**Kick-off: benchtop extractor for 96 samples**

Our dealers' customers, small hospital and food-testing laboratories, want to extract DNA and RNA from 96 samples at once without a pipetting robot. We will build a magnetic-rod extractor: 96 magnetic rods, covered by a disposable comb of sleeves, carry beads from plate to plate.

- **Plates:** eight 96-well deep-well plates to ANSI/SLAS, 127.76 x 85.48 mm, 44 mm high, wells 9 mm apart, 0.2 kg each when filled.
- **Comb (bought):** flange 120 x 84 x 1.7 mm; sleeves 51 mm long below it, 5.8 mm outside; mouth 5.6 mm, bore 4.9 mm, 50 mm deep from the flange's top.
- **Pace:** the next plate is in place within 1 s of starting to move. No drip may reach another plate.
- **Heat:** the plate being worked on is heated from below by a surface at up to 99 °C, reached from 20 °C within 5 minutes, empty.
- **Bench:** at most 850 mm wide, 620 deep and 480 high, covers shut; 45 kg, for two people to lift. Supply 230 V, 450 W.
- **Misuse:** a badly seated plate must not damage the machine.
- **Safety:** IEC 61010-1. Opening a cover over moving parts, or pressing stop, ends motion and heating even with one fault present. Raised heads must not fall.
- **Hygiene:** hold a spill of all eight plates at 1 mL a well. What carries the plates and what catches spills come out for cleaning on the bench. The closed chamber is disinfected between runs, and its air leaves filtered.
- **Service:** dealers reach the drives with the machine on its bench.

We expect 300 a year. Dealers will sell it at about €15,000, so the factory cost must stay under €6,000. We are a machining and sheet-metal shop. Tooling for the whole product may cost €50,000, and two fitters do all the assembly.

The designer's answer:

**Eight plates in 850 mm**

Eight filled plates weigh 1.6 kg, and at 1 mL a well they hold 8 x 96 mL = 0.77 L. How they pass the rods decides the layout.

A row sliding under a fixed head needs room for fifteen plates: 15 x 86 = 1,290 mm. That is too wide. A head travelling over a fixed row would fit, but both lifts, their cables and the drip protection would travel too, and loading would need an opening as long as the row.

I choose a turntable with a fixed head. Its motors stand still and it carries no wire. With the plates' long sides along the radius and their centres at 171 mm, the nests' inner ends lie at 107 mm. There an eighth of the circle is 2 x 107 x tan 22.5° = 89 mm wide, enough for an 86 mm nest. The outer corners give a table of 242 mm radius.

**Turning the table in under a second**

A 45° step at 90°/s with 0.2 s ramps takes 45/90 + 0.2 = 0.7 s. Taken as a solid disc, the 7.94 mm aluminium table weighs 3.9 kg. Its inertia is ½ x 3.9 x 0.242² = 0.114 kg·m², and the plates add 1.6 x 0.171² = 0.047. Accelerating at 7.9 rad/s² takes 1.3 N·m.

A 57 mm stepper of 1.2 N·m holding torque can't do that directly. A toothed belt from 16 to 180 teeth gives 11.25:1. I set the driver to 1.2 A of the motor's 3 A, which gives 1.2 x 0.4 x 11.25 = 5.4 N·m, about 5 after losses, or 21 N at the rim. That is ample for the step and mild for a hand. A notched disc and two fork sensors confirm the station and home.

**Two lifts, one set of pieces**

The comb must plunge alone to mix, and the magnets must enter and leave it separately. A small magnet lift riding on the comb lift would need moving cables and different pieces. Two lifts side by side on one column share motor, screw, rail blocks and every made piece of the drive. The comb's carriage is the magnets' carriage turned upside down. The cost limit decides this.

Each lift has a 12 mm ball screw of 10 mm lead and a 0.6 N·m stepper set to 1.75 of 2 A. At 90 % efficiency it pushes 0.6 x 0.875 x 2π x 0.9 / 0.010 = 297 N. A ball screw can run back under load, so each motor has a power-off brake.

Motor, coupling and thrust bearing take 146 mm. Above the screw's upper end at 400 mm they would reach 546 mm, past the 480 limit, so they stand underneath.

**When a head lands on a crooked plate**

The worst load is a stall at 300 N. The head's centre lies 110 mm in front of the screw and 74 mm beside it, and the two rail blocks are 43 mm apart. Each block sees 300 x 110/43 = 0.77 kN one way and 300 x 74/43 = 0.52 kN the other. Added, that is 1.3 kN, or 1.85 if the farthest well takes it all, against a rating of 5.6.

The 12.7 mm column, 204 mm wide beside its cable port, bends under 300 x 198 = 59 N·m when the farthest well takes it all. That gives 11 MPa, before the gussets help.

The table would put 300 x 0.171 = 51 N·m on its spindle. Two posts therefore stand 0.5 mm under it beside the station, and it lands on them. I estimate 100 MPa in the nest's ribs, still to be tested.

**Rods that enter 96 sleeves together**

The rods are 4.5 mm across, which leaves 0.55 mm a side at the sleeve's mouth and 0.2 in its bore. Arms set by eye would cost the fitters time on every machine, so each arm sits on a dowel and a diamond pin.

Each rod is a 0.2 mm stainless tube with a welded tip, a 4 x 30 mm magnet and a solid stem. It screws into the plate, so a damaged one is changed alone.

**Heat without wires on the table**

Heated nests would need a slip ring or a trailing cable. Instead one block rises 12 mm through the nest's window to meet the wells. It is 108 x 72 mm in a window of 112 x 76, so it clears by 2 mm a side.

The dimpled block weighs 0.21 kg. Heating it by 79 K takes 0.21 x 900 x 79 = 15 kJ, or 150 s at 100 W. A self-holding 110 °C cut-out and a 128 °C fuse back up the thermistor. The leads bend in one service loop.

**Drips, spills and disinfection**

Before the table turns, a pan swings under the comb. Its 76 x 116 mm opening covers the sleeve field of 69 x 105.

Below the table lies a vacuum-formed polypropylene deck with about 0.17 m² of floor. It fills to 6 mm before its screw holes leak: 1.02 L.

A UV-C tube disinfects the shut chamber, and a fan draws the air out through a particle filter. The hatch's window is acrylic that stops ultraviolet light, and the covers lap at the cowl.

**Aluminium plate, bent sheet and few moulds**

At 300 a year, castings would need patterns and still need machining. Base, column, table and arms are milled from 6061 plate; brackets and panels are laser-cut sheet. The base holds 2.8 dm³ of metal. In steel it would add 14 kg and take the machine to 54 kg.

A mould for a 500 mm drum would use up much of the tooling money. The drum is ABS sheet bent hot, and the tower is vacuum formed. Only the hatch and the screen's bezel are injection moulded; a silicone skirt round the heater needs a small press mould.

**Cutting power twice**

A 24 V, 450 W supply feeds everything. I estimate the full load at 12 A, or 290 W. A relay and a transistor in series feed motors, heater, brakes and lamp. Stop button and the switches of hatch, lid and tower each open both channels. The lid has a keyed mechanical switch, because the rods' magnets could hold a reed switch shut. The tower covers both lifts, so it works a second one, on the column's back.

On the power board the two-pole plugs of supply, heater and drivers have a pitch of 7.62, 5.08 and 3.81 mm, so each fits only its own socket. With one plug for all three, the supply's in a driver's socket could bypass relay and transistor, and the heater's the thermistor. The fan's socket stays live when a cover opens: there a brake would stay released, and the lamp lit. So the fan's plug has a pitch of 2 mm, the brakes' 2.5 and the lamp's 3.

Motors, drivers, guides, screws, bearings, sensors, touchscreen and supply are bought.

**Building it and opening it again**

Spindle, heater lift and column are built on the bench and then set on the base. Drum, partition, heads, electrics, rear panel, cowl and tower follow. Deck, table and cover go in last, because they come out for cleaning. With the hatch open, the cover slides off to the left after three thumb screws and the lamp's plug. Once the service door is off and the screen's lead is unplugged, the tower lifts off its pin and its switch after four screws, draws to the right and bares both lifts.

**Against the brief**

- Eight plates and 96 rods: met.
- Next plate within 1 s: met by calculation, 0.7 s.
- Drips: met by layout; the pan covers every sleeve.
- 99 °C within 5 minutes: 2.5 by calculation without losses; to be tested.
- Size: met, 736 x 548 x 430 mm over stop button, filter screws and hinges, against 850 x 620 x 480.
- Mass: met on an estimate of 40 kg against 45; to be weighed.
- 230 V, 450 W: met on the load estimate.
- Badly seated plate: calculated; to be tested.
- Stop with one fault, heads held, IEC 61010-1: designed in for stop button, hatch, lid and tower; to be tested. The tower comes off only with a tool, and the machine must be unplugged first. That alone would miss the brief, since the tower covers both lifts, so its keyed switch opens both channels too. Dealers can't run the lifts with it off.
- Spill of 0.77 L: met on a bench level to about 6 mm a metre. All the deck's bosses are 6 mm high, so it holds 0.17 m² x 6 mm = 1.02 L, a reserve of 1.5 mm of depth. With bosses of 5 mm it would hold 0.85 L, a reserve of 0.5 mm, and need a bench level to about 2 mm a metre, which the brief doesn't promise.
- Cleaning and service on the bench: met, but the table needs about half a metre free on the left and the tower a quarter on the right. To change a lift motor, the electrics tray must come off too, and for the comb's motor also the cowl, whose foot leaves it too narrow a way out.
- Disinfection and filtered air: provided; dose, leakage and flow to be tested.
- €6,000 and €50,000: not costed, so both stay open until parts, shop hours and moulds are priced, which must come before release. The shared lift, cut metal, bent covers and few, small moulds serve them.
- Two fitters: 2 x 225 days / 300 leaves 1.5 person-days a machine; to be tested.

I accept some weak spots. Plates load one at a time, with the hatch shut between them while the table turns. The heater lift has no encoder, so lost steps show only at its lower sensor. A slight sink may show on the bezel.

design.py (build123d, millimetres) builds the pieces and their assembly, and ends with product, the parts list, where each made piece names the folder of its shop programs. Part 1 of 5:

FILE: design.py
"""Turntable nucleic acid extractor with a head of 96 magnetic rods. The origin lies on the bench, under the table's axis."""

from functools import cache
from math import asin, cos, degrees, radians, sin, tan

from build123d import *


UP, DOWN = (Align.CENTER, Align.CENTER, Align.MIN), (Align.CENTER, Align.CENTER, Align.MAX)
WAYS = {"+X": (1, 0, 0), "-X": (-1, 0, 0), "+Y": (0, 1, 0), "-Y": (0, -1, 0), "+Z": (0, 0, 1), "-Z": (0, 0, -1)}
CLEAR = {3: 3.4, 4: 4.5, 5: 5.5, 6: 6.6}  # clearance holes by thread
PITCH = {3: 0.5, 4: 0.7, 5: 0.8, 6: 1.0, 8: 1.25}
CLINCH_HOLE = {3: 4.2, 4: 5.4}
LEAD_IN, EDGE_BREAK = 0.5, 0.3
DOWEL_IN, DOWEL_HOLE = 7, 7.5  # every dowel stands over a floor, so none can drop out
# Of two pins that locate a piece, one is a dowel and one a diamond pin, whose lands stand across the line between them.
DIAMOND_LAND, DIAMOND_FLANK, DIAMOND_PLAY = 1, 30, 0.02  # takes up 0.04 in the holes' distance at 4 across, 0.06 at 6
DIAMOND_PRESS = 0.02  # its shank is s6 in H7, 0.007 to 0.027 tight, so that it can't turn
CAP_GAP = 0.4  # bearings stand this far out of their seats, so that the caps clamp the outer rings


def polar(r, angle):
    return r * cos(radians(angle)), r * sin(radians(angle))


def ring(r, count, first=0):
    return [polar(r, first + 360 * k / count) for k in range(count)]


def grid(du, dv, nu=2, nv=2):
    return [((i - (nu - 1) / 2) * du, (j - (nv - 1) / 2) * dv) for i in range(nu) for j in range(nv)]


def around(centre, points):
    return [(centre[0] + u, centre[1] + v) for u, v in points]


# Drum and its cover
SKIRT_Z = 15  # lower edge of all covers
DRUM_R, DRUM_T, DRUM_TOP = 250, 4, 198
DRUM_FROM, DRUM_TO, RIM_TO, BAND_TO = 80, 322, 320, 320.2  # degrees
RIM_T, RIM_Z, RIM_TOP = 12, 154, 186
SKIN = 3  # wall of the covers
BAND_GAP = 1  # between the smoked band and the drum's wall
BAND_R = DRUM_R + BAND_GAP
COVER_R, COVER_Z = BAND_R + SKIN, 256
# With the hatch open and three thumb screws out, the cover slides off to the left; its front right corner stays on the cowl
BAND_SCREW_Z, BAND_SCREW_ANGLES, BAND_SLOT = 193, (115, 155, 195), (8, 4)  # each screw clamps the band to its insert's head
DRUM_LIP_FROM = 102  # degrees; behind this the band slides over the drum's wall
LAND, COVER_RIB = 13, (-239, 24)  # what step and cowl stand on; the rib's left end and its depth
STOP_Z, STOP_D, STOP_DEEP = 95, 16, 28  # stop button in the drum's left side
SEAM = 0.5
MOULDED, MOULD_DRAFT, RIB_DRAFT = 2.5, 1, 0.6  # wall and draft of hatch and bezel
BEZEL_INSIDE_R = MOULDED / 2  # where the bezel's front meets its sides

# Hatch
HATCH_W, HATCH_T, HATCH_REAR, HATCH_R = 136, 12, -79, 263
HATCH_LIP, HATCH_SKIRT, HATCH_EDGE = 14, 66, 4
PORT_W, PORT_REAR = 126, -98  # loading port under the hatch, 20 wider than a plate on each side
PORT_HALF = degrees(asin(PORT_W / 2 / DRUM_R))
PANE_W, PANE_L, PANE_Y, PANE_SEAT = 94, 100, -168, 4
HATCH_HINGE, HATCH_HINGE_X = (30, 16, 3, 3), 48  # width, leaf, thickness, screw
HATCH_STOP = (27, 278)
SWITCH, ACTUATOR = (8, 28, 6), (8, 28, 9)  # reed switch and its bar magnet lie side by side, parallel and centred on each other
HATCH_MAGNET, HATCH_SWITCH_X = (60, -190), 67.5

# Step, cowl and head lid
STEP_X, STEP_FRONT, STEP_Z, STEP_SLOPE = -89, -75, 331, 20
STEP_REAR = 228
STEP_SLOT, STEP_SLOT_AT = (7, 100), (97, 338)
BAFFLE = (9, 104)  # shades the slot from the ultraviolet lamp
FRONT_Y, REAR_Y, TOP_Z, FRONT_R = -160, 262, 422, 20
CHEEK_X, CHEEK_FOOT_X, COWL_KNEE_Y = 180, 195, -137
CHEEK_LAP = 6  # a tongue behind the corner band's end keeps the ultraviolet light in
COWL_X, COWL_Y = 42, -15
COWL_ARCH_Z = 362  # opening from the step into the head's chamber
LID_HINGE, LID_HINGE_X, LID_HINGE_Y, LID_OVERHANG = (40, 20, 4, 4), 157, (12, 220), 2
# The head's magnets would hold a reed switch shut, so the lid works a mechanical one by a key
LID_SWITCH, LID_SWITCH_AT, LID_SWITCH_SCREWS = (76, 30, 17), (68, 400), grid(22, 0, 2, 1)
LID_KEY_AT, LID_KEY, LID_KEY_SCREWS = (54, 92), (14, 16, 2), around((13, 0), grid(0, 18, 1, 2))  # width, depth and thickness of its blade

# Tower
TOWER_X, TOWER_FOOT_X, SIDE_X = 240, 275, 462
JOG_TOP, JOG_BOTTOM, JOG_R = 242, 208, 25
CHAMFER_X, CHAMFER_Z, CHAMFER_R = 394, 348, 22
DRAFT = 1.2  # front and top fall away toward the side
DOOR_Y, DOOR_Z, DOOR_R = (-128, 208), (45, 321), 6
DOOR_VENT, DOOR_VENTS = (72, 4), around((-33, 202), grid(82, 19, 2, 8))
DOOR_SCREWS = [(y, z) for y in (-70, 150) for z in (DOOR_Z[0] + 8, DOOR_Z[1] - 8)]
DOOR_LEDGE, DOOR_LEDGE_Z = (16, 246), 183  # strips behind the door's upright edges
# With two screws out at the side and two at the rear, the tower lifts off its pin and its switch, and draws to the right
TOWER_SCREW_Y, TOWER_HOLE, TOWER_PIN_L = (-40, 190), 5, 16
TOWER_SWITCH_AT, TOWER_KEY_AT = (0, 398), (94.5, 24)  # like the lid's: the switch on the column's back, its key under the tower's roof
BEZEL_W, BEZEL_H, BEZEL_R, BEZEL_T, BEZEL_TILT = 174, 120, 6, 17, 5
BEZEL_X, BEZEL_Z, BEZEL_FACE = 342, 302, MOULDED
VIEW_W, VIEW_H = 140, 86
SCREEN, SCREEN_BACK = (165, 100, 6), (136, 80, 20)  # glass of a 6.2 inch panel that shows 138 x 77, and its computer
SCREEN_RIB, SCREEN_PLAY = (1.5, 3), 0.2  # ribs that centre the glass behind the window
BEZEL_SCREWS = grid(140, 110)
BLOCK_W, BLOCK_L, BLOCK_T, BLOCK_HOLE = 20, 24, 12, 17  # bonded fixing block

# Microplate to ANSI/SLAS 1, 3 and 4, and its tip comb
PLATE_L, PLATE_W, PLATE_H, PLATE_R = 127.76, 85.48, 44, 3.2
PLATE_FLANGE = (1.27, 2.4)  # width and height
WELL_PITCH, WELL_W, WELL_TIP_R = 9, 8.2, 3.9
WELLS = grid(WELL_PITCH, WELL_PITCH, 12, 8)
COMB_L, COMB_W, COMB_T, SLEEVE_L = 120, 84, 1.7, 51

# Base
BASE_Z, BASE_T, BASE_R = 28, 9.53, 245.5
BASE_X, BASE_Y = (48, SIDE_X - SKIN), (-150, 258)
FEET = [(-150, -150), (-150, 150), (110, -140), (120, 205), (408, -85), (408, 185)]
DRUM_BLOCK_ANGLES = (105, 160, 200, 250, 295)

# Turntable
NESTS, STATION_X = 8, 171
TABLE_R, TABLE_T, TABLE_Z = 242, 7.94, 171.5
NEST_L, NEST_W, NEST_R, NEST_DEEP, NEST_WINDOW = 128.3, 86, 1.7, 5.5, (112, 76)  # takes the largest plate with the sharpest corners of ANSI/SLAS 1
NEST_LEAD_IN, NEST_LEAD_ANGLE = 2, 30
WEB, WEDGE_R, WEDGE_DEEP = 7, 8, 4  # land round the wedge pockets between the nests, their corners and their depth
CLIP_AT, CLIP_T, CLIP_W, CLIP_FOOT, CLIP_H, CLIP_R = (STATION_X, 53), 0.3, 10, 12, 17.5, 1.2
CLIP_RAMP, CLIP_NOSE_Z, CLIP_BITE = 20, 1.8, 0.6  # the nose presses on the plate's flange with about 1 N
CLIP_SCREW = (CLIP_AT[0], CLIP_AT[1] + 7)
TABLE_SCREWS, TABLE_PIN, SPIGOT_D = [(0, -24), (0, 24)], (24, 0), 20
TABLE_SLOT, TABLE_LEAD_IN, SPIGOT = (6, 4.05), 1, (3, 7, 15)  # the dowel slips into a radial slot; the spigot's land, height and cone let the table lift off askew
TABLE_DRIP = 4  # a chamfer under the rim leads drips inside the deck's edge
RESTS, REST_D, REST_PIN_D, REST_GAP = [(205, -75), (205, 75)], 15.875, 10, 0.5  # the table turns clear of them, and lands on them if a head stalls on a plate
MAIN_BEARING, MAIN_BEARING_Z = (25, 47, 12), (40, 80)  # 6005
HUB_D, HUB_FLANGE_D, HUB_FLANGE_T, HUB_PILOT_D, HUB_PILOT_L = 64, 94, 8, 56, 4
HUB_TOP = MAIN_BEARING_Z[1] + MAIN_BEARING[2]
HUB_SHOULDER_D, HUB_CAP_T, SPACER_D = 42, 3.04, 31
HUB_SCREWS, HUB_CAP_SCREWS = ring(40, 4, 45), ring(28, 4)
SPINDLE_FLANGE_D, SPINDLE_FLANGE_T, SPINDLE_NECK_D, SPINDLE_END_Z, SPINDLE_RELIEF = 62, 10, 34, 30, (22.8, 3)
KEY, KEY_SEAT = (8, 7, 18), 4  # DIN 6885 A
BELT_PITCH, BELT_W, BELT_Z, MOTOR_TEETH, TABLE_TEETH = 3, 9, 124, 16, 180  # HTD 3M; the motor feels the loaded table as 26 times its own rotor
PULLEY_Z, PULLEY_TOP = 106, 130
TABLE_MOTOR = (-172.4, 0)  # centres of a 675 mm belt
TABLE_MOTOR_Z, MOUNT_T, MOUNT_W, MOUNT_WALL, MOUNT_FOOT = 106, 3.04, 64, 45, 78
MOUNT_SCREWS = [(-18, 67), (18, 67)]
DISC_R, DISC_T, DISC_SCREWS = 98, 1.21, ring(20, 3, 60)
STATION_ANGLES, STATION_R = (90, 110), 104  # station sensor, home sensor
BRACKET_T, POST_W, POST_FOOT, POST_SCREWS = 1.9, 16, 30, [(14, 0), (24, 0)]

# Spill deck: a tray that holds 1 litre under its screws, and comes out after the cover and the table
DECK_R, DECK_X, DECK_Y, DECK_Z = DRUM_R - DRUM_T - 3, 244.5, (-112, 239), 133  # rim; its right edge, and the front and rear of its corners under the cowl
DECK_T, DECK_H, FORM_DRAFT, FORM_R = 2.9, 10, 10, 3  # the floor of a 3 mm sheet, as formed
DECK_BORE, DECK_WINDOW = 68, (116, 80)  # tops of the upstands round spindle and heater
DECK_BOSS_R, DECK_BOSS_H = 12, 6
DECK_REST_HOLE, DECK_HOLE, DECK_WASHER_T = REST_PIN_D + 1, 7, 1.2  # the table's rests place the deck by the heater; it floats under its screws
DECK_SCREWS = [(-120, -120), (-120, 120), (25, -175), (25, 175)]
DECK_POSTS, DECK_POST_L = [*DECK_SCREWS, (TABLE_MOTOR[0], -55), (205, 205)], DECK_Z + DECK_BOSS_H - BASE_Z

# Bought motors and fork sensors
NEMA23_W, NEMA23_PILOT, NEMA23_SCREWS = 57, 38.1, grid(47.14, 47.14)
NEMA17_W, NEMA17_PILOT, NEMA17_SCREWS = 42, 22, grid(31, 31)
SERVO_L, BRAKE_MOTOR_L, BRAKE_L, HEATER_MOTOR_L, SHIELD_MOTOR_L = 76, 85, 44, 40, 34
GEARHEAD_D, GEARHEAD_L, GEARHEAD_SCREWS, GEARHEAD_SHAFT = 36, 27, ring(14, 4, 45), 6
FORK_SCREWS, FORK_PAD = grid(19, 0, 2, 1), 3
FLAG_T, FLAG_SCREWS, FLAG_REACH = 1.21, grid(0, 10, 1, 2), 25

# Heater lift, about the station's centre
HEATER_STROKE, HEATER_FLOAT, HEATER_LEAD = 14, 3, 2
HEATER_TOUCH = 12  # the block meets the wells; taught 0.5 higher, it carries the plate, and its springs give if the comb bears on that
BRIDGE, BRIDGE_POST_L, BRIDGE_POSTS = (104, 100, 10), 60, grid(88, 84)
BRIDGE_Z = BASE_Z + BRIDGE_POST_L
BRIDGE_TOP = BRIDGE_Z + BRIDGE[2]
GUIDES, GUIDE_D, GUIDE_L, GUIDE_SEAT = grid(64, 0, 2, 1), 8, 64, 7
BUSH_D, BUSH_L, BUSH_FLANGE, BUSH_SCREWS = 15, 24, 5, ring(12, 2, 45)  # LMK8UU
BUFFER_D, BUFFER_L, HEATER_BUFFER = 12, 24, (0, 27)
PLATEN, PLATEN_Z = (104, 68, 16), BRIDGE_TOP + BUFFER_L
LEAD_NUT_SCREWS = ring(8, 2, 90)
HEATER_PINS, PIN_L, SPRING_POCKET = grid(90, 54), 25, 10
# The block grows 0.16 between its pins: one runs in a round hole, one in a slot that points at it, and two stand free.
PIN_ROUND, PIN_SLOTTED, PINS_FREE = HEATER_PINS[0], HEATER_PINS[2], HEATER_PINS[1::2]
PIN_SLOT, PIN_FREE_D, PIN_LAND = (6.4, 5.2), 6.5, 2  # on so short a land a pin may lean 5 degrees, further than the block can, so it can't cock
HEATER, HEATER_Z, DIMPLE_R = (108, 72, 11), PLATEN_Z + PIN_L, 3.97
INSULATOR, INSULATOR_T, INSULATOR_SCREWS = (110, 74), 6, grid(72, 54)[:3]  # the lead tab's screws hold the fourth corner
MAT, MAT_RECESS = (76, 44, 2.5), 2  # the insulator squeezes the heater's sponge by a fifth, and so presses its foil to the block
CUTOUT, CUTOUT_X, FUSE, FUSE_Y = (8, 20, 4), 45, (11, 8, 4), 28.5  # both lie trapped between insulator and block
LEAD_WAY, PROBE_L = (18, 27), 5  # the thermistor is screwed into the block where the heater's leads go down
FEED_D, FEED_Y, PROBE_LEAD_D = 3.5, 20, 2
# Both leads are tied to a tab on the heater and clipped to the base, so only the loop between them bends.
TAB_X, TAB_Y, TAB_T, TAB_DROP, TAB_SCREWS = (19, 38), (16, 33), 1.21, 15, [(27.5, 27), (34, 27)]
TAB_NECK, TIE_Z, TIE_W = (18, 28.5), -10, 2.5
LOOP_CLIP, LOOP_CLIP_REACH = (STATION_X + 17.5, 60), 10
HEATER_SKIRT, HEATER_SKIRT_T, HEATER_SKIRT_LIP, HEATER_SKIRT_GRIP = (132, 96), 2, 6, 0.5  # sheds drips over the deck's upstand
HEATER_FORK = (0, -(PLATEN[1] + FLAG_T) / 2)

# Column and the two lifts
COLUMN_X, COLUMN_T, COLUMN_W, COLUMN_TOP = 313, 12.7, 236, 415
COLUMN_BACK = COLUMN_X + COLUMN_T
COLUMN_SCREW_Y, COLUMN_PIN_Y, COLUMN_PORT, COLUMN_PORT_D = (-90, 0, 90), (-45, 45), (0, 75), 32
GUSSET_Y, GUSSET_T, GUSSET_L, GUSSET_H = 110, 9.53, 44, 190
GUSSET_SIDE_Z, GUSSET_FOOT_X = (60, 200), (16, 34)
COMB_STROKE, MAGNET_STROKE, OVERRUN, LIFT_LEAD = 100, 150, 2, 10
RAIL_Y, RAIL_Z, RAIL_L, RAIL_PITCH, RAIL_HOLES = 25, 280, 270, 40, 7  # MGN15
RAIL_W, GUIDE_W, GUIDE_H, GUIDE_LONG, GUIDE_BODY, GUIDE_SCREWS = 15, 32, 16, 42.1, 26.7, grid(25, 20)  # MGN15C
GUIDE_Z = (2.5, -40.5)  # two blocks on each carriage, the second on its leg
SCREW_X, SCREW_Y = 281, 74
REACH = COLUMN_X - SCREW_X  # from a ball screw to the column
CARRIAGE_X, CARRIAGE_Y, CARRIAGE_H = (-20, REACH - GUIDE_H), (-66, 22), 48
CARRIAGE_GRIP, LEG_Y, LEG_Z, LEG_R = 16.5, -33, -56, 6.5
NUT_D, NUT_FLANGE_T, NUT_SCREWS = 24, 8, [polar(16, a) for a in (60, 120, 240, 300)]
# Each rail lies against two pins in the column, its first block against two in the carriage, and each arm sits on a dowel and a diamond pin.
RAIL_PINS = [(side * (RAIL_Y - RAIL_W / 2 - 2), RAIL_Z + z) for side in (-1, 1) for z in (-100, 100)]
GUIDE_PINS = [(RAIL_Y + GUIDE_W / 2 + 2 - SCREW_Y, GUIDE_Z[0] + z) for z in (-10, 10)]
ARM_SCREWS, ARM_PINS = [(x, RAIL_Y - SCREW_Y) for x in (-14, 9)], [(x, RAIL_Y + 10 - SCREW_Y) for x in (-15.5, 11.5)]
BUFFER_Y = 48.5
LIFT_MOTOR_Z, SHELF_T, SHELF_W, SHELF_SCREWS = 114, 10, 60, (-15, 15)
THRUST_Z, THRUST_T, THRUST_W, THRUST_SCREWS = 175, 17, 44, (-15, 15)
THRUST_BEARING, THRUST_CAP_SCREWS, THRUST_CAP_T = (8, 22, 14), grid(26, 26), 3.04  # a pair of 708
TAIL_Z, TAIL_T, TAIL_W, TAIL_SCREWS, TAIL_BEARING = 400, 12, 36, (-12, 12), (8, 22, 7)  # 608
TAIL_SEAT_D = TAIL_BEARING[1] - 0.02  # N7
RING_CLEAR_D = 19  # shoulder that touches only the outer ring
STAY_L, FRONT_STAYS, REAR_STAYS = 65, [(-105, 403), (105, 403)], [(-80, 328), (80, 328)]

# Head
# Each rod is sealed on its own and then screwed in: a disc is welded into a thin tube, and the stem plugs it and holds the magnet against that disc.
ROD_D, ROD_WALL, ROD_L, ROD_TIP_T, ROD_MAGNET = 4.5, 0.2, 63, 0.46, (4, 30)
ROD_SPIGOT, ROD_SEAM = (4.04, 6), 0.2  # epoxy fills the seam between tube and stem
ROD_SEAT, ROD_PILOT_L, ROD_RELIEF, ROD_END, ROD_SLOT = (3.5, 4), 3, (2.3, 1.3), 9.8, (0.5, 1)  # the stem's shoulder bears on the plate's underside
HEAD, HEAD_Z = (116, 80, 10), 381
HEAD_SCREWS, HEAD_PINS = grid(54, 36), grid(36, 0, 2, 1)
ARM_PAD, ARM_T, ARM_Y = (72, 52), 12, (13, 41)
FRAME, FRAME_Z, FRAME_WINDOW = (140, 92, 8), 318, (108, 74)
# The frame comes down over a comb that stands in a plate, and two sprung balls snap under its flange.
# The rods reach the sleeves' floors 50 under home; 3 more push the comb back into a plate, 2 before the head meets the frame.
POCKET, POCKET_R, POCKET_DEEP, POCKET_LEAD_IN = (COMB_L + 0.3, COMB_W + 0.3), 3.5, 7, 1.5
PLUNGER_Y, PLUNGER_Z, PLUNGER_L, PLUNGER_BALL = 12, -2.6, 9, 2.5
COMB_DIP, ROD_DIP = 95.5, 49.5  # at work: the sleeves stay 1.5 over the wells' floors; a comb is picked up at 97, with 3 in hand
COMB_CARRIAGE_Z = FRAME_Z + FRAME[2] + CARRIAGE_H / 2
MAGNET_CARRIAGE_Z = HEAD_Z + HEAD[2] - CARRIAGE_H / 2
LIFTS = [(-1, COMB_CARRIAGE_Z, COMB_STROKE), (1, MAGNET_CARRIAGE_Z, MAGNET_STROKE)]  # side, height at home, stroke
RAIL_SCREWS = [p for side, _, _ in LIFTS for p in around((side * RAIL_Y, RAIL_Z), grid(0, RAIL_PITCH, 1, RAIL_HOLES))]
BUFFERS = [(side * BUFFER_Y, z + way * (CARRIAGE_H + BUFFER_D) / 2 + run) for side, z, stroke in LIFTS for way, run in ((-1, -stroke), (1, OVERRUN))]
LIFT_FORKS = [(side * (SCREW_Y + CARRIAGE_Y[1] + FLAG_T / 2), z) for side, z, _ in LIFTS]

# Partition and drip shield
SHEET, PANEL_FOOT = 1.52, 22
PARTITION_BACK = COLUMN_X - STAY_L
PARTITION_X, PARTITION_Y, PARTITION_TOP = PARTITION_BACK - SHEET, (-149, 257), 415
PARTITION_FEET, PARTITION_SCREW_Y = [(-130, -110), (124, 234)], (-120, 140, 218)
EYES, EYE_SCREWS = [(0, 192), (WELL_PITCH / 2, 292)], grid(0, 20, 1, 2)  # plate sensor; comb sensor, in line with a row of sleeves
EYE_CLIPS = [[(0, 136)], [(EYES[1][0], 262), (EYES[1][0], 228), (9, 160), (9, 112)]]  # their leads lie flat on the partition's back
PORT_D, PARTITION_PORTS = 24, [(145, 62), (178, 62), (150, 275), (207, 345), (-130, 164)]  # none lines the ultraviolet lamp up with a vent
SHIELD_AT, SHIELD_Z, SHIELD_SWING = (220, 100), 232, 90
SHIELD_MOTOR_Z, SHIELD_SCREWS = 256, [(-14, 18), (14, 18)]
SHIELD_HUB_D, SHIELD_HUB_L, SHIELD_HUB_SCREWS, SHIELD_SET_Z = 22, 14, ring(7.5, 2, 90), 10
PAN, PAN_R, PAN_DEEP, PAN_T, PAN_FLANGE = (76, 116), 9, 7, 1.5, (88, 128)  # holds 50 mL, and lifts out of its arm
PAN_AT = (-SHIELD_AT[1], SHIELD_AT[0] - STATION_X)  # parked; a quarter turn brings it under the head
SHIELD_RING, SHIELD_FLAG = (96, 136), (24.5, 46)  # reach and angle of the flag that stands in the fork when parked
SHIELD_FORK = (117.5, SHIELD_Z - SHEET / 2)

# Electrics
TRAY_BACK = COLUMN_BACK + STAY_L
TRAY_X, TRAY_Y, TRAY_TOP, TRAY_SCREW_Y = TRAY_BACK + SHEET, (-125, 236), 338, (-60, 40, 140, 222)
TRAY_PORTS = [(-82, 175), (-42, 175), (36, 181), (116, 181), (180, 181), (218, 181)]
SUPPLY, SUPPLY_AT, SUPPLY_SCREWS = (225, 124, 35), (120, 100), grid(150, 50)
CARRIER_SCREWS = [(76, 169), (148, 169), (0.5, 100)]  # the supply comes out on its carrier, toward the door
DRIVER, DRIVERS_AT, DRIVER_SCREWS = (75.5, 118, 34), [(36, 259), (116, 259), (196, 259)], grid(0, 110, 1, 2)
BOARD_T, BOARD_LIFT = 1.6, 10
CONTROLLER, CONTROLLER_AT, CONTROLLER_SCREWS = (112, 120), (-64, 256), grid(102, 110)
POWER_BOARD, POWER_BOARD_AT, POWER_BOARD_SCREWS = (112, 110), (-64, 95), grid(102, 100)
CONTROLLER_PLUGS = {
    **{f"fork {k + 1}": (13 * k - 32.5, -52) for k in range(6)}, "plate sensor": (-32.5, -41), "comb sensor": (-19.5, -41), "thermistor": (-6.5, -41), "serial": (6.5, -41), "link": (30, -41),
    "heater motor": (-49, -16), "shield motor": (-49, 12), "screen": (-40, 43), **{f"driver {k + 1}": (49, 22 * k - 8) for k in range(3)}}
POWER_PLUGS = {"supply": (46, -30), "heater": (-4, 46), "link": (-30, 48), **{f"driver {k + 1}": (14 * k + 12, 46) for k in range(3)},
               **{name: (-50, 36 - 11 * k) for k, name in enumerate(("comb brake", "magnet brake", "fan", "lamp"))}, "hatch switch": (-50, -14), "lid switch": (-50, -32), "stop button": (-32, -49), "tower switch": (16, -49)}
PANEL_Y, PANEL_X, PANEL_SCREW_X = 259, 46, (75, 215, 300, 420)  # rear panel, by its inner face
FAN_AT, FAN_W, FAN_T, FAN_SCREWS, GUARD_W = (135, 345), 80, 25, grid(71.5, 71.5), 90
FILTER_W, FILTER_T, FILTER_SCREWS = 120, 15, grid(105, 105)  # the cassette is changed from outside, by four thumb screws
INLET_AT, INLET, INLET_SCREWS = (355, 85), (28, 58, 45), grid(40, 0, 2, 1)  # IEC 60320 C14
SERIAL_AT, SERIAL_SCREWS = (355, 165), grid(25, 0, 2, 1)  # D-sub 9
EARTH_AT, BASE_EARTH, LUG_T, LUG_REACH, LUG_BARREL, LOCK_WASHER_T = (305, 70), (302, 222), 0.8, 12, 3.5, 0.5
REAR_VENT, REAR_VENTS = (50, 4), around((345, 280), grid(60, 10, 2, 10))
LEAD_LIFT, HATCH_LEAD_Y, LID_LEAD = 3, -128, (228, -24)  # leads in the chamber run in clips on the covers
LAMP_PLUG, LAMP_PLUG_X = (24, 10, 8), 22  # is parted through the head lid before the cover comes off
LAMP_AT, LAMP_L, LAMP_SCREWS = (70, 300), 136, grid(100, 0, 2, 1)  # T5 tube on G5 holders

TOWER_FRONT = Pos(TOWER_X, FRONT_Y - SEAM) * Rot(0, 0, DRAFT)
TOWER_TOP = Pos(TOWER_X, 0, TOP_Z) * Rot(0, DRAFT, 0)
BEZEL_SEAT = TOWER_FRONT * Pos(BEZEL_X - TOWER_X, 0, BEZEL_Z) * Rot(90, 0, 0)
BEZEL_FRONT = Pos(0, 0, BEZEL_T) * Rot(-BEZEL_TILT, 0, 0)


def block_seat(hole, along, wall):
    """A fixing block whose screw enters at the hole and runs along, and whose bonded end looks toward the wall."""
    return Plane(hole, x_dir=WAYS[wall], z_dir=WAYS[along]).location


INSET = SKIN + BLOCK_HOLE
DRUM_BLOCKS = [Rot(0, 0, a) * Pos(DRUM_R - DRUM_T - BLOCK_HOLE, 0, BASE_Z) for a in DRUM_BLOCK_ANGLES]
CHEEK_BASE_BLOCK = block_seat((264, FRONT_Y + INSET, BASE_Z), "+Z", "-Y")
CHEEK_PARTITION_BLOCK = block_seat((PARTITION_X, FRONT_Y + INSET, 190), "-X", "-Y")
COWL_REAR_BLOCKS = [block_seat((205, PANEL_Y, TOP_Z - INSET), "-Y", "+Z"), block_seat((COWL_X + INSET, PANEL_Y, 300), "-Y", "-X")]
TOWER_BASE_BLOCKS = [TOWER_FRONT * block_seat((65, INSET, BASE_Z), "+Z", "-Y"), *(block_seat((SIDE_X - INSET, y, BASE_Z), "+Z", "+X") for y in (-112, 222))]  # it stands on these, the first over its pin
TOWER_REAR_BLOCKS = [TOWER_TOP * block_seat((40, PANEL_Y, -INSET), "-Y", "+Z"), block_seat((SIDE_X - INSET, PANEL_Y, 300), "-Y", "+X")]
DOOR_BLOCKS = [block_seat((SIDE_X - SKIN, y, z), "-X", "+Z" if z > DOOR_Z[1] / 2 else "-Z") for y, z in DOOR_SCREWS]
REAR_BLOCKS = [*COWL_REAR_BLOCKS, *TOWER_REAR_BLOCKS]

COLUMN_SCREWS = [(COLUMN_X + COLUMN_T / 2, y) for y in COLUMN_SCREW_Y]
COLUMN_PINS = [(COLUMN_X + COLUMN_T / 2, y) for y in COLUMN_PIN_Y]
GUSSET_FOOT_SCREWS = [(COLUMN_BACK + x, side * GUSSET_Y) for side in (-1, 1) for x in GUSSET_FOOT_X]
GUSSET_SIDE_SCREWS = [(side * GUSSET_Y, z) for side in (-1, 1) for z in GUSSET_SIDE_Z]
FOOT_HOLE = 14  # from a panel's face to the screws in its foot
PARTITION_FRONT_SCREW, *PARTITION_SCREWS = [(PARTITION_X + FOOT_HOLE, y) for y in PARTITION_SCREW_Y]
TRAY_SCREWS = [(TRAY_X - FOOT_HOLE, y) for y in TRAY_SCREW_Y]
PANEL_SCREWS = [(x, PANEL_Y + SHEET - FOOT_HOLE) for x in PANEL_SCREW_X]
UNDER_SCREWS = [*PANEL_SCREWS, PARTITION_FRONT_SCREW]  # these go in from under the base
TOWER_SCREWS = [(y, BASE_Z - BASE_T / 2) for y in TOWER_SCREW_Y]
CHEEK_SCREW, TOWER_PIN = ((block.position.X, block.position.Y) for block in (CHEEK_BASE_BLOCK, TOWER_BASE_BLOCKS[0]))
LOOP_CLIP_SCREW = (LOOP_CLIP[0] - LOOP_CLIP_REACH, LOOP_CLIP[1])
STATION_POST_SCREWS = [polar(STATION_R + r, a) for a in STATION_ANGLES for r, _ in POST_SCREWS]


def behind_lifts(offsets, z):
    return [(side * SCREW_Y + y, z) for side, _, _ in LIFTS for y in offsets]


SHELF_HOLES = behind_lifts(SHELF_SCREWS, LIFT_MOTOR_Z + SHELF_T / 2)
THRUST_HOLES = behind_lifts(THRUST_SCREWS, THRUST_Z - THRUST_T / 2)
TAIL_HOLES = behind_lifts(TAIL_SCREWS, TAIL_Z + TAIL_T / 2)


# Modelling helpers


def seats(way, level, points):
    """Places on a face that looks this way; each point gives the two other coordinates, in the order x, y, z."""
    axis = "XYZ".index(way[1])
    return [Plane((*p[:axis], level, *p[axis:]), x_dir=(0, 1, 0) if axis == 0 else (1, 0, 0), z_dir=WAYS[way]).location for p in points]


def holes(way, level, points, d, depth, counterbore=None, sink=None):
    """Holes into the face that looks this way; counterbore: (diameter, depth); sink: the mouth of a 90 degree countersink or lead-in."""
    with Locations(*seats(way, level, points)):
        Cylinder(d / 2, depth, align=DOWN, mode=Mode.SUBTRACT)
        if counterbore:
            Cylinder(counterbore[0] / 2, counterbore[1], align=DOWN, mode=Mode.SUBTRACT)
        if sink:
            Cone(d / 2, sink / 2, (sink - d) / 2, align=DOWN, mode=Mode.SUBTRACT)


def rounded(corners, radii):
    """A sketch through the corners; radii: one for all, or one for each (0 leaves it sharp)."""
    with BuildSketch() as sketch:
        with BuildLine():
            Polyline(*corners, close=True)
        make_face()
        for corner, r in zip(corners, radii if isinstance(radii, (list, tuple)) else [radii] * len(corners)):
            if r:
                fillet(sketch.vertices().sort_by_distance(corner)[0], r)
    return sketch.sketch


def strip(corners, t, r):
    """The section of a bent sheet: the corners run along one face, the sheet lies to their left, and r is the inside radius."""
    points = [Vector(c) for c in corners]
    runs = [(b - a).normalized() for a, b in zip(points, points[1:])]
    near, far, near_r, far_r = [], [], [], []
    for point, before, after in zip(points, [runs[0], *runs], [*runs, runs[-1]]):
        mitre, turn = before + after, before.cross(after).Z
        other = point + Vector(-mitre.Y, mitre.X) * (t / (1 + before.dot(after)))
        near.append((point.X, point.Y))
        far.append((other.X, other.Y))
        near_r.append(0 if abs(turn) < 1e-6 else r + t * (turn > 0))
        far_r.append(0 if abs(turn) < 1e-6 else r + t * (turn < 0))
    return rounded(near + far[::-1], near_r + far_r[::-1])


def prism(sketch, axis, start, end, mode=Mode.ADD):
    """Extrudes a sketch along an axis from start to end; the sketch lies in the two other coordinates."""
    plane = {"X": Plane.YZ.offset(start), "Y": Plane.XZ.offset(-start), "Z": Plane.XY.offset(start)}[axis]
    extrude(plane * sketch, amount=end - start, dir=WAYS["+" + axis], mode=mode)


def oblong(u, v, r=0):
    """A rectangle from u[0] to u[1] and from v[0] to v[1], with corners of radius r."""
    return rounded([(u[0], v[0]), (u[1], v[0]), (u[1], v[1]), (u[0], v[1])], r)


def centred(size, r=0, at=(0, 0)):
    return oblong((at[0] - size[0] / 2, at[0] + size[0] / 2), (at[1] - size[1] / 2, at[1] + size[1] / 2), r)


def slots(points, length, width, angle=0):
    with BuildSketch() as sketch:
        with Locations(*points):
            SlotOverall(length, width, rotation=angle)
    return sketch.sketch


def turned(profile, sweep=360, first=0, mode=Mode.ADD):
    """Revolves a profile of (radius, z) about the z axis."""
    revolve(Rot(0, 0, first) * Plane.XZ.location * rounded(profile, 0), Axis.Z, sweep, mode=mode)


def sleeve(bore, d, length, edge=0.3):
    """The profile of a turned sleeve with broken edges."""
    a, b = bore / 2, d / 2
    return [(a + edge, 0), (b - edge, 0), (b, edge), (b, length - edge), (b - edge, length), (a + edge, length), (a, length - edge), (a, edge)]


def hoop(r, t, low, high):
    return [(r, low), (r + t, low), (r + t, high), (r, high)]


def places(blocks, axes):
    """Where the screws of these fixing blocks stand, in two of the three coordinates."""
    return [tuple(getattr(block.position, a) for a in axes) for block in blocks]


# Drum, cover and hatch


def make_drum_wall():
    with BuildPart() as wall:
        turned(hoop(DRUM_R - DRUM_T, DRUM_T, 0, DRUM_TOP - SKIRT_Z), DRUM_TO - DRUM_FROM, DRUM_FROM)
        turned(hoop(DRUM_R - DRUM_T - 1, DRUM_T + 2, RIM_TOP - SKIRT_Z, DRUM_TOP), DRUM_LIP_FROM, 0, Mode.SUBTRACT)
        for angle in BAND_SCREW_ANGLES:
            with Locations(Rot(0, 0, angle)):
                holes("+X", DRUM_R + 1, [(0, BAND_SCREW_Z - SKIRT_Z)], 4, DRUM_T + 2)
        holes("-X", -DRUM_R - 1, [(0, STOP_Z - SKIRT_Z)], STOP_D + 0.2, DRUM_T + 2)
    return wall.part


def make_drum_rim():
    with BuildPart() as rim:
        turned(hoop(DRUM_R, RIM_T, 0, RIM_TOP - RIM_Z), RIM_TO - DRUM_FROM, DRUM_FROM)
    return rim.part


BAND_H, CORNER_FROM = COVER_Z - SKIN - RIM_TOP, 270 - PORT_HALF + 0.1


def make_cover_band():
    with BuildPart() as band:
        turned(hoop(BAND_R, SKIN, 0, BAND_H), 270 - PORT_HALF - DRUM_FROM, DRUM_FROM)
        for angle in BAND_SCREW_ANGLES:
            extrude(Rot(0, 0, angle) * Plane.YZ.offset(DRUM_R).location * slots([(0, BAND_SCREW_Z - RIM_TOP)], *BAND_SLOT), amount=2 * SKIN, mode=Mode.SUBTRACT)
    return band.part


def make_corner_band():
    with BuildPart() as band:
        turned(hoop(BAND_R, SKIN, 0, BAND_H), BAND_TO - CORNER_FROM, CORNER_FROM)
        turned(hoop(BAND_R - 1, SKIN + 2, DRUM_TOP - RIM_TOP, BAND_H), 90 + PORT_HALF, 180, Mode.SUBTRACT)  # the loading port
    return band.part


def diagonal_x(y):
    """Where the outer face of the cowl's diagonal wall stands."""
    return CHEEK_X + (COWL_X - CHEEK_X) * (y - COWL_KNEE_Y) / (COWL_Y - COWL_KNEE_Y)


def make_cover_top():
    far, port = 2 * COVER_R, PORT_W / 2
    left, front, rear = STEP_X + LAND, STEP_FRONT + LAND, STEP_REAR - LAND
    with BuildPart() as top:
        Cylinder(COVER_R, SKIN, align=UP)
        chamber = [(-port, -far), (far, -far), (far, far), (COWL_X + SKIN, far), (COWL_X + SKIN, rear), (left, rear), (left, front), (port - SEAM, front), (port - SEAM, PORT_REAR), (-port, PORT_REAR)]
        prism(rounded(chamber, [0, 0, 0, 0, 3, 10, 10, 2, 2, 8]), "Z", 0, SKIN, Mode.SUBTRACT)
    return top.part


def make_corner_top():
    far, port, edge, front = 2 * COVER_R, PORT_W / 2, CHEEK_FOOT_X - SEAM, STEP_FRONT + LAND
    with BuildPart() as top:
        Cylinder(COVER_R, SKIN, align=UP)
        prism(rounded([(port, -far), (edge, -far), (edge, COWL_KNEE_Y), (diagonal_x(front) + LAND, front), (port, front)], [0, 0, 3, 10, 2]), "Z", 0, SKIN, Mode.INTERSECT)
    return top.part


def make_cover_rib():
    left, deep = COVER_RIB
    with BuildPart() as rib:  # carries the step's front corner out to the band
        prism(rounded([(left, -deep), (PORT_W / 2 - SEAM, -deep), (PORT_W / 2 - SEAM, 0), (left, 0)], [6, 12, 0, 0]), "Y", 0, SKIN)
    return rib.part


def hinge_holes(size):
    """The screws of one leaf: along the pin, and away from it."""
    width, leaf, _, _ = size
    return [(side * width * 0.275, leaf * 0.625) for side in (-1, 1)]


HATCH_AXIS = (STEP_FRONT - HATCH_HINGE[2], COVER_Z + HATCH_T + HATCH_HINGE[2])
HATCH_WALL_SCREWS = [(side * HATCH_HINGE_X + u, HATCH_AXIS[1] + v) for side in (-1, 1) for u, v in hinge_holes(HATCH_HINGE)]
HATCH_LEAF_SCREWS = [(side * HATCH_HINGE_X + u, HATCH_AXIS[0] - v) for side in (-1, 1) for u, v in hinge_holes(HATCH_HINGE)]
LID_FIXED_SCREWS = [(LID_HINGE_X + v, y + u) for y in LID_HINGE_Y for u, v in hinge_holes(LID_HINGE)]
LID_LEAF_SCREWS = [(LID_HINGE_X - v, y + u) for y in LID_HINGE_Y for u, v in hinge_holes(LID_HINGE)]


def hatch_plan(inset=0, inside=0, front=0):
    """The hatch seen from above, set in all round; inside: only what lies beyond this radius; front: it ends at this radius."""
    with BuildSketch() as plan:
        Circle(front or HATCH_R - inset)
        add(oblong((inset - HATCH_W / 2, HATCH_W / 2 - inset), (-2 * HATCH_R, HATCH_REAR - inset)), mode=Mode.INTERSECT)
        fillet(plan.vertices(), HATCH_EDGE + 1 - inset)
        if inside:
            Circle(inside, mode=Mode.SUBTRACT)
    return plan.sketch


def bosses(points, d, low, high, mode=Mode.ADD):
    with Locations(*seats("+Z", low, points)):
        Cone(d / 2, d / 2 + (high - low) * tan(radians(RIB_DRAFT)), high - low, align=UP, mode=mode)


def make_hatch():
    inside, ceiling, root = COVER_R + SEAM, HATCH_T - MOULDED, 2.9
    lean, half = (HATCH_SKIRT + ceiling) * tan(radians(RIB_DRAFT)), HATCH_W / 2 - 1.5
    slope, inset = tan(radians(RIB_DRAFT)), MOULDED - 0.2
    with BuildPart() as hatch:
        extrude(hatch_plan(), HATCH_T, taper=MOULD_DRAFT)
        fillet(hatch.faces().sort_by(Axis.Z)[-1].edges(), HATCH_EDGE)
        extrude(hatch_plan(inside=inside), -HATCH_LIP, taper=MOULD_DRAFT)
        with BuildPart(mode=Mode.SUBTRACT) as hollow:
            extrude(Pos(0, 0, -HATCH_LIP) * hatch_plan(inset), HATCH_LIP + ceiling, taper=RIB_DRAFT)
            fillet(hollow.faces().sort_by(Axis.Z)[-1].edges(), HATCH_EDGE - MOULDED)
            Cylinder(inside + root / 2, HATCH_T, align=UP, mode=Mode.SUBTRACT)
        with BuildPart():
            turned([(inside, ceiling), (inside + lean, -HATCH_SKIRT), (inside + root - lean, -HATCH_SKIRT), (inside + root, ceiling)], 60, 240)
            prism(rounded([(lean - half, -HATCH_SKIRT), (half - lean, -HATCH_SKIRT), (half, ceiling), (-half, ceiling)], [6, 6, 0, 0]), "Y", -HATCH_R, 0, Mode.INTERSECT)
        with BuildPart(mode=Mode.SUBTRACT) as tray:  # behind the skirt, rounded into it as into the other walls
            extrude(hatch_plan(inset + HATCH_LIP * slope, front=inside + ceiling * slope), ceiling, taper=RIB_DRAFT)
            fillet(tray.faces().sort_by(Axis.Z)[-1].edges(), HATCH_EDGE - MOULDED)
        pane = lambda grow, r: centred((PANE_W + grow, PANE_L + grow), r, (0, PANE_Y))
        prism(pane(SEAM + 2 * MOULDED, 4 + MOULDED), "Z", ceiling - SKIN, ceiling)
        prism(pane(SEAM, 4), "Z", HATCH_T - SKIN, HATCH_T, Mode.SUBTRACT)
        prism(pane(-2 * PANE_SEAT, 2), "Z", 0, HATCH_T, Mode.SUBTRACT)
        bosses(HATCH_LEAF_SCREWS, 8, 3, ceiling)
        holes("+Z", HATCH_T, HATCH_LEAF_SCREWS, 4, 7)
    return hatch.part


def make_hatch_pane():
    with BuildPart() as pane:
        prism(centred((PANE_W, PANE_L), 4), "Z", 0, SKIN)
    return pane.part


# Step, cowl and lid; the heights of the step and the cowl's wall count from the cover's top


def step_outline(right):
    """The step's left wall and roof, from the cover's top to the roof's end at this x."""
    return [(right, STEP_Z - COVER_Z + (right - STEP_X) * tan(radians(STEP_SLOPE))), (STEP_X, STEP_Z - COVER_Z), (STEP_X, 0)]


def step_gable(right):
    return rounded([*step_outline(right), (right, 0)], [0, 2 * SKIN, 0, 0])


def make_step_front():
    with BuildPart() as front:
        prism(step_gable(diagonal_x(STEP_FRONT + SKIN) - SEAM), "Y", 0, SKIN)
        prism(slots([(STEP_SLOT_AT[0], STEP_SLOT_AT[1] - COVER_Z)], STEP_SLOT[1], STEP_SLOT[0], 90), "Y", 0, SKIN, Mode.SUBTRACT)  # the chamber's air comes in here
        holes("-Y", 0, around((0, -COVER_Z), HATCH_WALL_SCREWS), CLEAR[3], SKIN)
    return front.part


def make_slot_baffle():
    with BuildPart() as baffle:
        prism(oblong((0, BAFFLE[0]), (-BAFFLE[1] / 2, BAFFLE[1] / 2)), "X", -SKIN, 0)
    return baffle.part


def make_step_rear():
    with BuildPart() as rear:
        prism(step_gable(COWL_X - SEAM), "Y", 0, SKIN)
    return rear.part


def make_step_roof():
    front, rear, play = STEP_FRONT + SKIN, STEP_REAR - SKIN, 1.5
    slope = Pos(STEP_X, 0, STEP_Z - COVER_Z) * Rot(0, -STEP_SLOPE, 0)
    uphill = lambda x: (x - play - STEP_X) / cos(radians(STEP_SLOPE))
    with BuildPart() as roof:
        prism(strip(step_outline(diagonal_x(front + 4) - play), SKIN, SKIN), "Y", front, rear)
        cowl = [(uphill(diagonal_x(front)), front), (uphill(CHEEK_X), front), (uphill(CHEEK_X), rear), (uphill(COWL_X), rear), (uphill(COWL_X), COWL_Y)]
        extrude(slope * rounded(cowl, [0, 0, 0, 0, 6]), amount=2 * SKIN, both=True, mode=Mode.SUBTRACT)
        holes("-X", STEP_X, around((LAMP_AT[0], LAMP_AT[1] - COVER_Z), LAMP_SCREWS), CLEAR[4], SKIN)
    return roof.part


COWL_PLAN = [(COWL_X, REAR_Y), (COWL_X, COWL_Y), (CHEEK_X, COWL_KNEE_Y), (CHEEK_X, FRONT_Y + SKIN)]


def tower_zone(shift):
    """What belongs to the tower, seen from the front; its left edge jogs under the screen."""
    far = 2 * SIDE_X
    return rounded([(TOWER_FOOT_X + shift, 0), (far, 0), (far, far), (TOWER_X + shift, far), (TOWER_X + shift, JOG_TOP + shift), (TOWER_FOOT_X + shift, JOG_BOTTOM + shift)], [0, 0, 0, 0, JOG_R - shift, JOG_R + shift])


def make_cheek():
    hinge_edge, front = LID_HINGE_X + SEAM / 2, FRONT_Y - 1
    with BuildPart() as cheek:
        prism(strip([(REAR_Y, TOP_Z), (FRONT_Y, TOP_Z), (FRONT_Y, SKIRT_Z)], SKIN, FRONT_R - SKIN), "X", COWL_X, TOWER_FOOT_X)
        plan = [(CHEEK_X, front), (SIDE_X, front), (SIDE_X, REAR_Y), (hinge_edge, REAR_Y), (hinge_edge, COWL_Y), (COWL_X, COWL_Y), (CHEEK_X, COWL_KNEE_Y)]
        prism(rounded(plan, [0, 0, 0, 0, 2, 1, SKIN]), "Z", 0, TOP_Z, Mode.INTERSECT)
        prism(tower_zone(-SEAM), "Y", front, REAR_Y, Mode.SUBTRACT)
        prism(oblong((0, CHEEK_FOOT_X), (0, COVER_Z)), "Y", front, 0, Mode.SUBTRACT)
        prism(oblong((CHEEK_FOOT_X - CHEEK_LAP, CHEEK_FOOT_X), (DRUM_TOP + BAND_GAP, COVER_Z - SKIN - BAND_GAP)), "Y", FRONT_Y, FRONT_Y + SKIN)
        holes("+Z", TOP_Z, LID_FIXED_SCREWS, CLEAR[4], SKIN)
    return cheek.part


def make_cowl_wall():
    height = TOP_Z - SKIN - COVER_Z
    jamb = Vector(diagonal_x(STEP_FRONT + 12), STEP_FRONT + 12)
    across = Vector(COWL_Y - COWL_KNEE_Y, CHEEK_X - COWL_X).normalized() * 2 * SKIN
    with BuildPart() as wall:
        prism(strip(COWL_PLAN, SKIN, SKIN), "Z", 0, height)
        prism(rounded([(FRONT_Y + SKIN, 0), (REAR_Y, 0), (REAR_Y, height), (FRONT_Y + SKIN, height)], [0, 0, 0, FRONT_R - SKIN]), "X", 0, SIDE_X, Mode.INTERSECT)
        arch = [tuple(jamb - across)[:2], tuple(jamb + across)[:2], (jamb.X, STEP_REAR - SKIN), (0, STEP_REAR - SKIN), (0, jamb.Y)]
        prism(rounded(arch, 0), "Z", 0, COWL_ARCH_Z - COVER_Z, Mode.SUBTRACT)
        holes("-X", COWL_X, around((LID_SWITCH_AT[0], LID_SWITCH_AT[1] - COVER_Z), LID_SWITCH_SCREWS), CLEAR[4], SKIN)
    return wall.part


def make_head_lid():
    with BuildPart() as lid:
        prism(oblong((COWL_X - LID_OVERHANG, LID_HINGE_X - SEAM / 2), (COWL_Y + SEAM, REAR_Y), 2), "Z", -SKIN, 0)
        holes("+Z", 0, LID_LEAF_SCREWS, CLEAR[4], SKIN)
        holes("+Z", 0, around(LID_KEY_AT, LID_KEY_SCREWS), CLEAR[3], SKIN, sink=6.8)
    return lid.part

# Tower


def tower_body(over=0):
    """The tower's solid outer shape; over runs it on past its three open rims."""
    left, low, rear = TOWER_X - over, SKIRT_Z - over, REAR_Y + over
    top = lambda x: TOP_Z - (x - TOWER_X) * tan(radians(DRAFT))
    with BuildPart() as body:
        section = [(left, low), (SIDE_X, low), (SIDE_X, CHAMFER_Z), (CHAMFER_X, top(CHAMFER_X)), (left, top(left))]
        prism(rounded(section, [0, 0, CHAMFER_R, CHAMFER_R, 0]), "Y", FRONT_Y - FRONT_R, rear)
        split(bisect_by=Plane(TOWER_FRONT * Plane.XZ.location), keep=Keep.BOTTOM)
        fillet([e for e in body.faces().sort_by(Axis.Y)[0].edges() if e.center().X > left + 1 and e.center().Z > low + 1], FRONT_R)
    return body.part


SCREEN_OPENING = centred((SCREEN_BACK[0] + 8, SCREEN_BACK[1] + 10), 8, (BEZEL_X, BEZEL_Z))


def make_tower_shell():
    with BuildPart() as shell:
        add(tower_body())
        rims = [shell.faces().sort_by(Axis.X)[0], shell.faces().sort_by(Axis.Y)[-1], shell.faces().sort_by(Axis.Z)[0]]
        offset(amount=-SKIN, openings=rims)
        prism(tower_zone(0), "Y", FRONT_Y - FRONT_R, REAR_Y, Mode.INTERSECT)
        prism(SCREEN_OPENING, "Y", FRONT_Y - FRONT_R, FRONT_Y + FRONT_R, Mode.SUBTRACT)
        prism(oblong(DOOR_Y, DOOR_Z, DOOR_R), "X", SIDE_X - SKIN, SIDE_X, Mode.SUBTRACT)
        holes("+X", SIDE_X, TOWER_SCREWS, TOWER_HOLE, SKIN)
        with Locations(BEZEL_SEAT):
            holes("+Z", 0, BEZEL_SCREWS, CLEAR[3], SKIN)
        with Locations(TOWER_TOP):
            holes("+Z", 0, around(TOWER_KEY_AT, LID_KEY_SCREWS), CLEAR[3], SKIN, sink=6.8)
    return shell.part


def make_service_door():
    with BuildPart() as door:
        prism(oblong((DOOR_Y[0] + SEAM, DOOR_Y[1] - SEAM), (DOOR_Z[0] + SEAM, DOOR_Z[1] - SEAM), DOOR_R - SEAM), "X", -SKIN, 0)
        prism(slots(DOOR_VENTS, *DOOR_VENT), "X", -SKIN, 0, Mode.SUBTRACT)
        holes("+X", 0, DOOR_SCREWS, CLEAR[4], SKIN)
    return door.part


def make_door_ledge():
    with BuildPart() as ledge:
        prism(centred(DOOR_LEDGE, 3), "X", -SKIN, 0)
    return ledge.part


def bezel_body(inset, below):
    """The bezel's solid shape, set in from its sides and from its tilted front."""
    with BuildPart() as body:
        extrude(centred((BEZEL_W - 2 * inset, BEZEL_H - 2 * inset), BEZEL_R - inset), 2 * BEZEL_T, taper=MOULD_DRAFT)
        split(bisect_by=Plane(BEZEL_FRONT).offset(-below), keep=Keep.BOTTOM)
    return body.part


def make_bezel():
    with BuildPart() as bezel:
        add(bezel_body(0, 0))
        fillet(bezel.faces().sort_by(Axis.Z)[-1].edges(), 2)
        with BuildPart(mode=Mode.SUBTRACT) as hollow:
            add(bezel_body(MOULDED, BEZEL_FACE))
            fillet(hollow.faces().sort_by(Axis.Z)[-1].edges(), BEZEL_INSIDE_R)
            bosses(BEZEL_SCREWS, 8, 0, 2 * BEZEL_T, Mode.SUBTRACT)
            with Locations(*seats("+Z", 0, BEZEL_SCREWS)):
                Cone(1.8, 1.2, 2 * BEZEL_T, align=UP)
            split(bisect_by=Plane(BEZEL_FRONT).offset(-BEZEL_FACE), keep=Keep.BOTTOM)
        holes("-Z", 0, BEZEL_SCREWS, 4, 5)
        with BuildPart():
            with BuildSketch(Plane(BEZEL_FRONT).offset(-BEZEL_FACE)) as ribs:
                with GridLocations(0, SCREEN[1] / 2, 1, 2):
                    Rectangle(BEZEL_W - MOULDED, SCREEN_RIB[0])
                with GridLocations(SCREEN[0] / 2, 0, 2, 1):
                    Rectangle(SCREEN_RIB[0], BEZEL_H - MOULDED)
                Rectangle(SCREEN[0] + 2 * SCREEN_PLAY, SCREEN[1] + 4 * SCREEN_PLAY, mode=Mode.SUBTRACT)
            extrude(ribs.sketch, SCREEN_RIB[1], dir=WAYS["-Z"])
        prism(centred((VIEW_W, VIEW_H), 1), "Z", 0, 2 * BEZEL_T, Mode.SUBTRACT)
    return bezel.part


def make_cover_block():
    with BuildPart() as block:
        prism(oblong((BLOCK_HOLE - BLOCK_L, BLOCK_HOLE), (-BLOCK_W / 2, BLOCK_W / 2)), "Z", 0, BLOCK_T)
        holes("-Z", 0, [(0, 0)], 5, BLOCK_T)
    return block.part


def make_drum_block():
    with BuildPart() as block:
        with Locations((BLOCK_HOLE - DRUM_R + DRUM_T, 0)):
            Cylinder(DRUM_R - DRUM_T, BLOCK_T, align=UP, rotation=(0, 0, 180))
        prism(oblong((BLOCK_HOLE - BLOCK_L, BLOCK_L), (-BLOCK_L, BLOCK_L), 3), "Z", 0, BLOCK_T, Mode.INTERSECT)
        holes("-Z", 0, [(0, 0)], 5, BLOCK_T)
    return block.part


# Frame


BASE_TAPS = [*around((STATION_X, 0), BRIDGE_POSTS), *PARTITION_SCREWS, *TRAY_SCREWS, *STATION_POST_SCREWS, BASE_EARTH, CHEEK_SCREW, LOOP_CLIP_SCREW]


def make_base_plate():
    with BuildPart() as base:
        with BuildSketch() as outline:
            Circle(BASE_R)
            add(rounded([(BASE_X[0], BASE_Y[0]), (BASE_X[1], BASE_Y[0]), (BASE_X[1], BASE_Y[1]), (BASE_X[0], BASE_Y[1])], [0, FRONT_R - SKIN, 12, 2]))
            for corner, r in (((BASE_R, BASE_Y[0]), 8), ((BASE_X[0], BASE_R - 5), 7)):
                fillet(outline.vertices().filter_by(lambda v: abs(Vector(v).length - BASE_R) < 0.01).sort_by_distance(corner)[0], r)
        extrude(amount=-BASE_T)
        chamfer(base.faces().filter_by(Plane.XY).edges(), EDGE_BREAK)
        holes("+Z", 0, [(0, 0)], HUB_PILOT_D, BASE_T, sink=HUB_PILOT_D + 2 * LEAD_IN)
        holes("-Z", -BASE_T, [(0, 0)], HUB_PILOT_D, BASE_T, sink=HUB_PILOT_D + 2 * EDGE_BREAK)
        holes("+Z", 0, FEET, 8, BASE_T)
        holes("+Z", 0, COLUMN_SCREWS, CLEAR[6], BASE_T)
        holes("+Z", 0, COLUMN_PINS, 6, DOWEL_HOLE)
        holes("+Z", 0, HUB_SCREWS + GUSSET_FOOT_SCREWS + RESTS, CLEAR[5], BASE_T)
        holes("-Z", -BASE_T, DECK_POSTS + around(TABLE_MOTOR, MOUNT_SCREWS), 5, BASE_T, sink=5 + 2 * EDGE_BREAK)
        holes("+Z", 0, places(DRUM_BLOCKS, "XY") + UNDER_SCREWS, CLEAR[4], BASE_T)
        holes("-Z", -BASE_T, BASE_TAPS, 4, BASE_T, sink=4 + 2 * EDGE_BREAK)
        holes("+Z", 0, [TOWER_PIN], 4, DOWEL_HOLE)
        holes("+X", BASE_X[1], around((0, -BASE_Z), TOWER_SCREWS), 4, 13)
    return base.part


def make_column():
    face = lambda points: around((0, -BASE_Z), points)
    with BuildPart() as column:
        prism(oblong((-COLUMN_W / 2, COLUMN_W / 2), (0, COLUMN_TOP - BASE_Z), 3), "X", 0, COLUMN_T)
        holes("-X", 0, face(RAIL_SCREWS + [p for fork in LIFT_FORKS for p in around(fork, FORK_SCREWS)]), 3, 10)
        holes("-X", 0, face(FRONT_STAYS + REAR_STAYS), 4, COLUMN_T)
        holes("-X", 0, face(RAIL_PINS), 4, DOWEL_HOLE)
        holes("-X", 0, face(BUFFERS), 6, COLUMN_T)
        holes("-X", 0, face(TAIL_HOLES + around(TOWER_SWITCH_AT, LID_SWITCH_SCREWS)), CLEAR[4], COLUMN_T)
        holes("-X", 0, face(SHELF_HOLES + THRUST_HOLES + GUSSET_SIDE_SCREWS), CLEAR[5], COLUMN_T)
        holes("-X", 0, face([COLUMN_PORT]), COLUMN_PORT_D, COLUMN_T, sink=COLUMN_PORT_D + 2 * LEAD_IN)
        holes("-Z", 0, around((-COLUMN_X, 0), COLUMN_SCREWS), 6, 18)
        holes("-Z", 0, around((-COLUMN_X, 0), COLUMN_PINS), 6, 12)
    return column.part
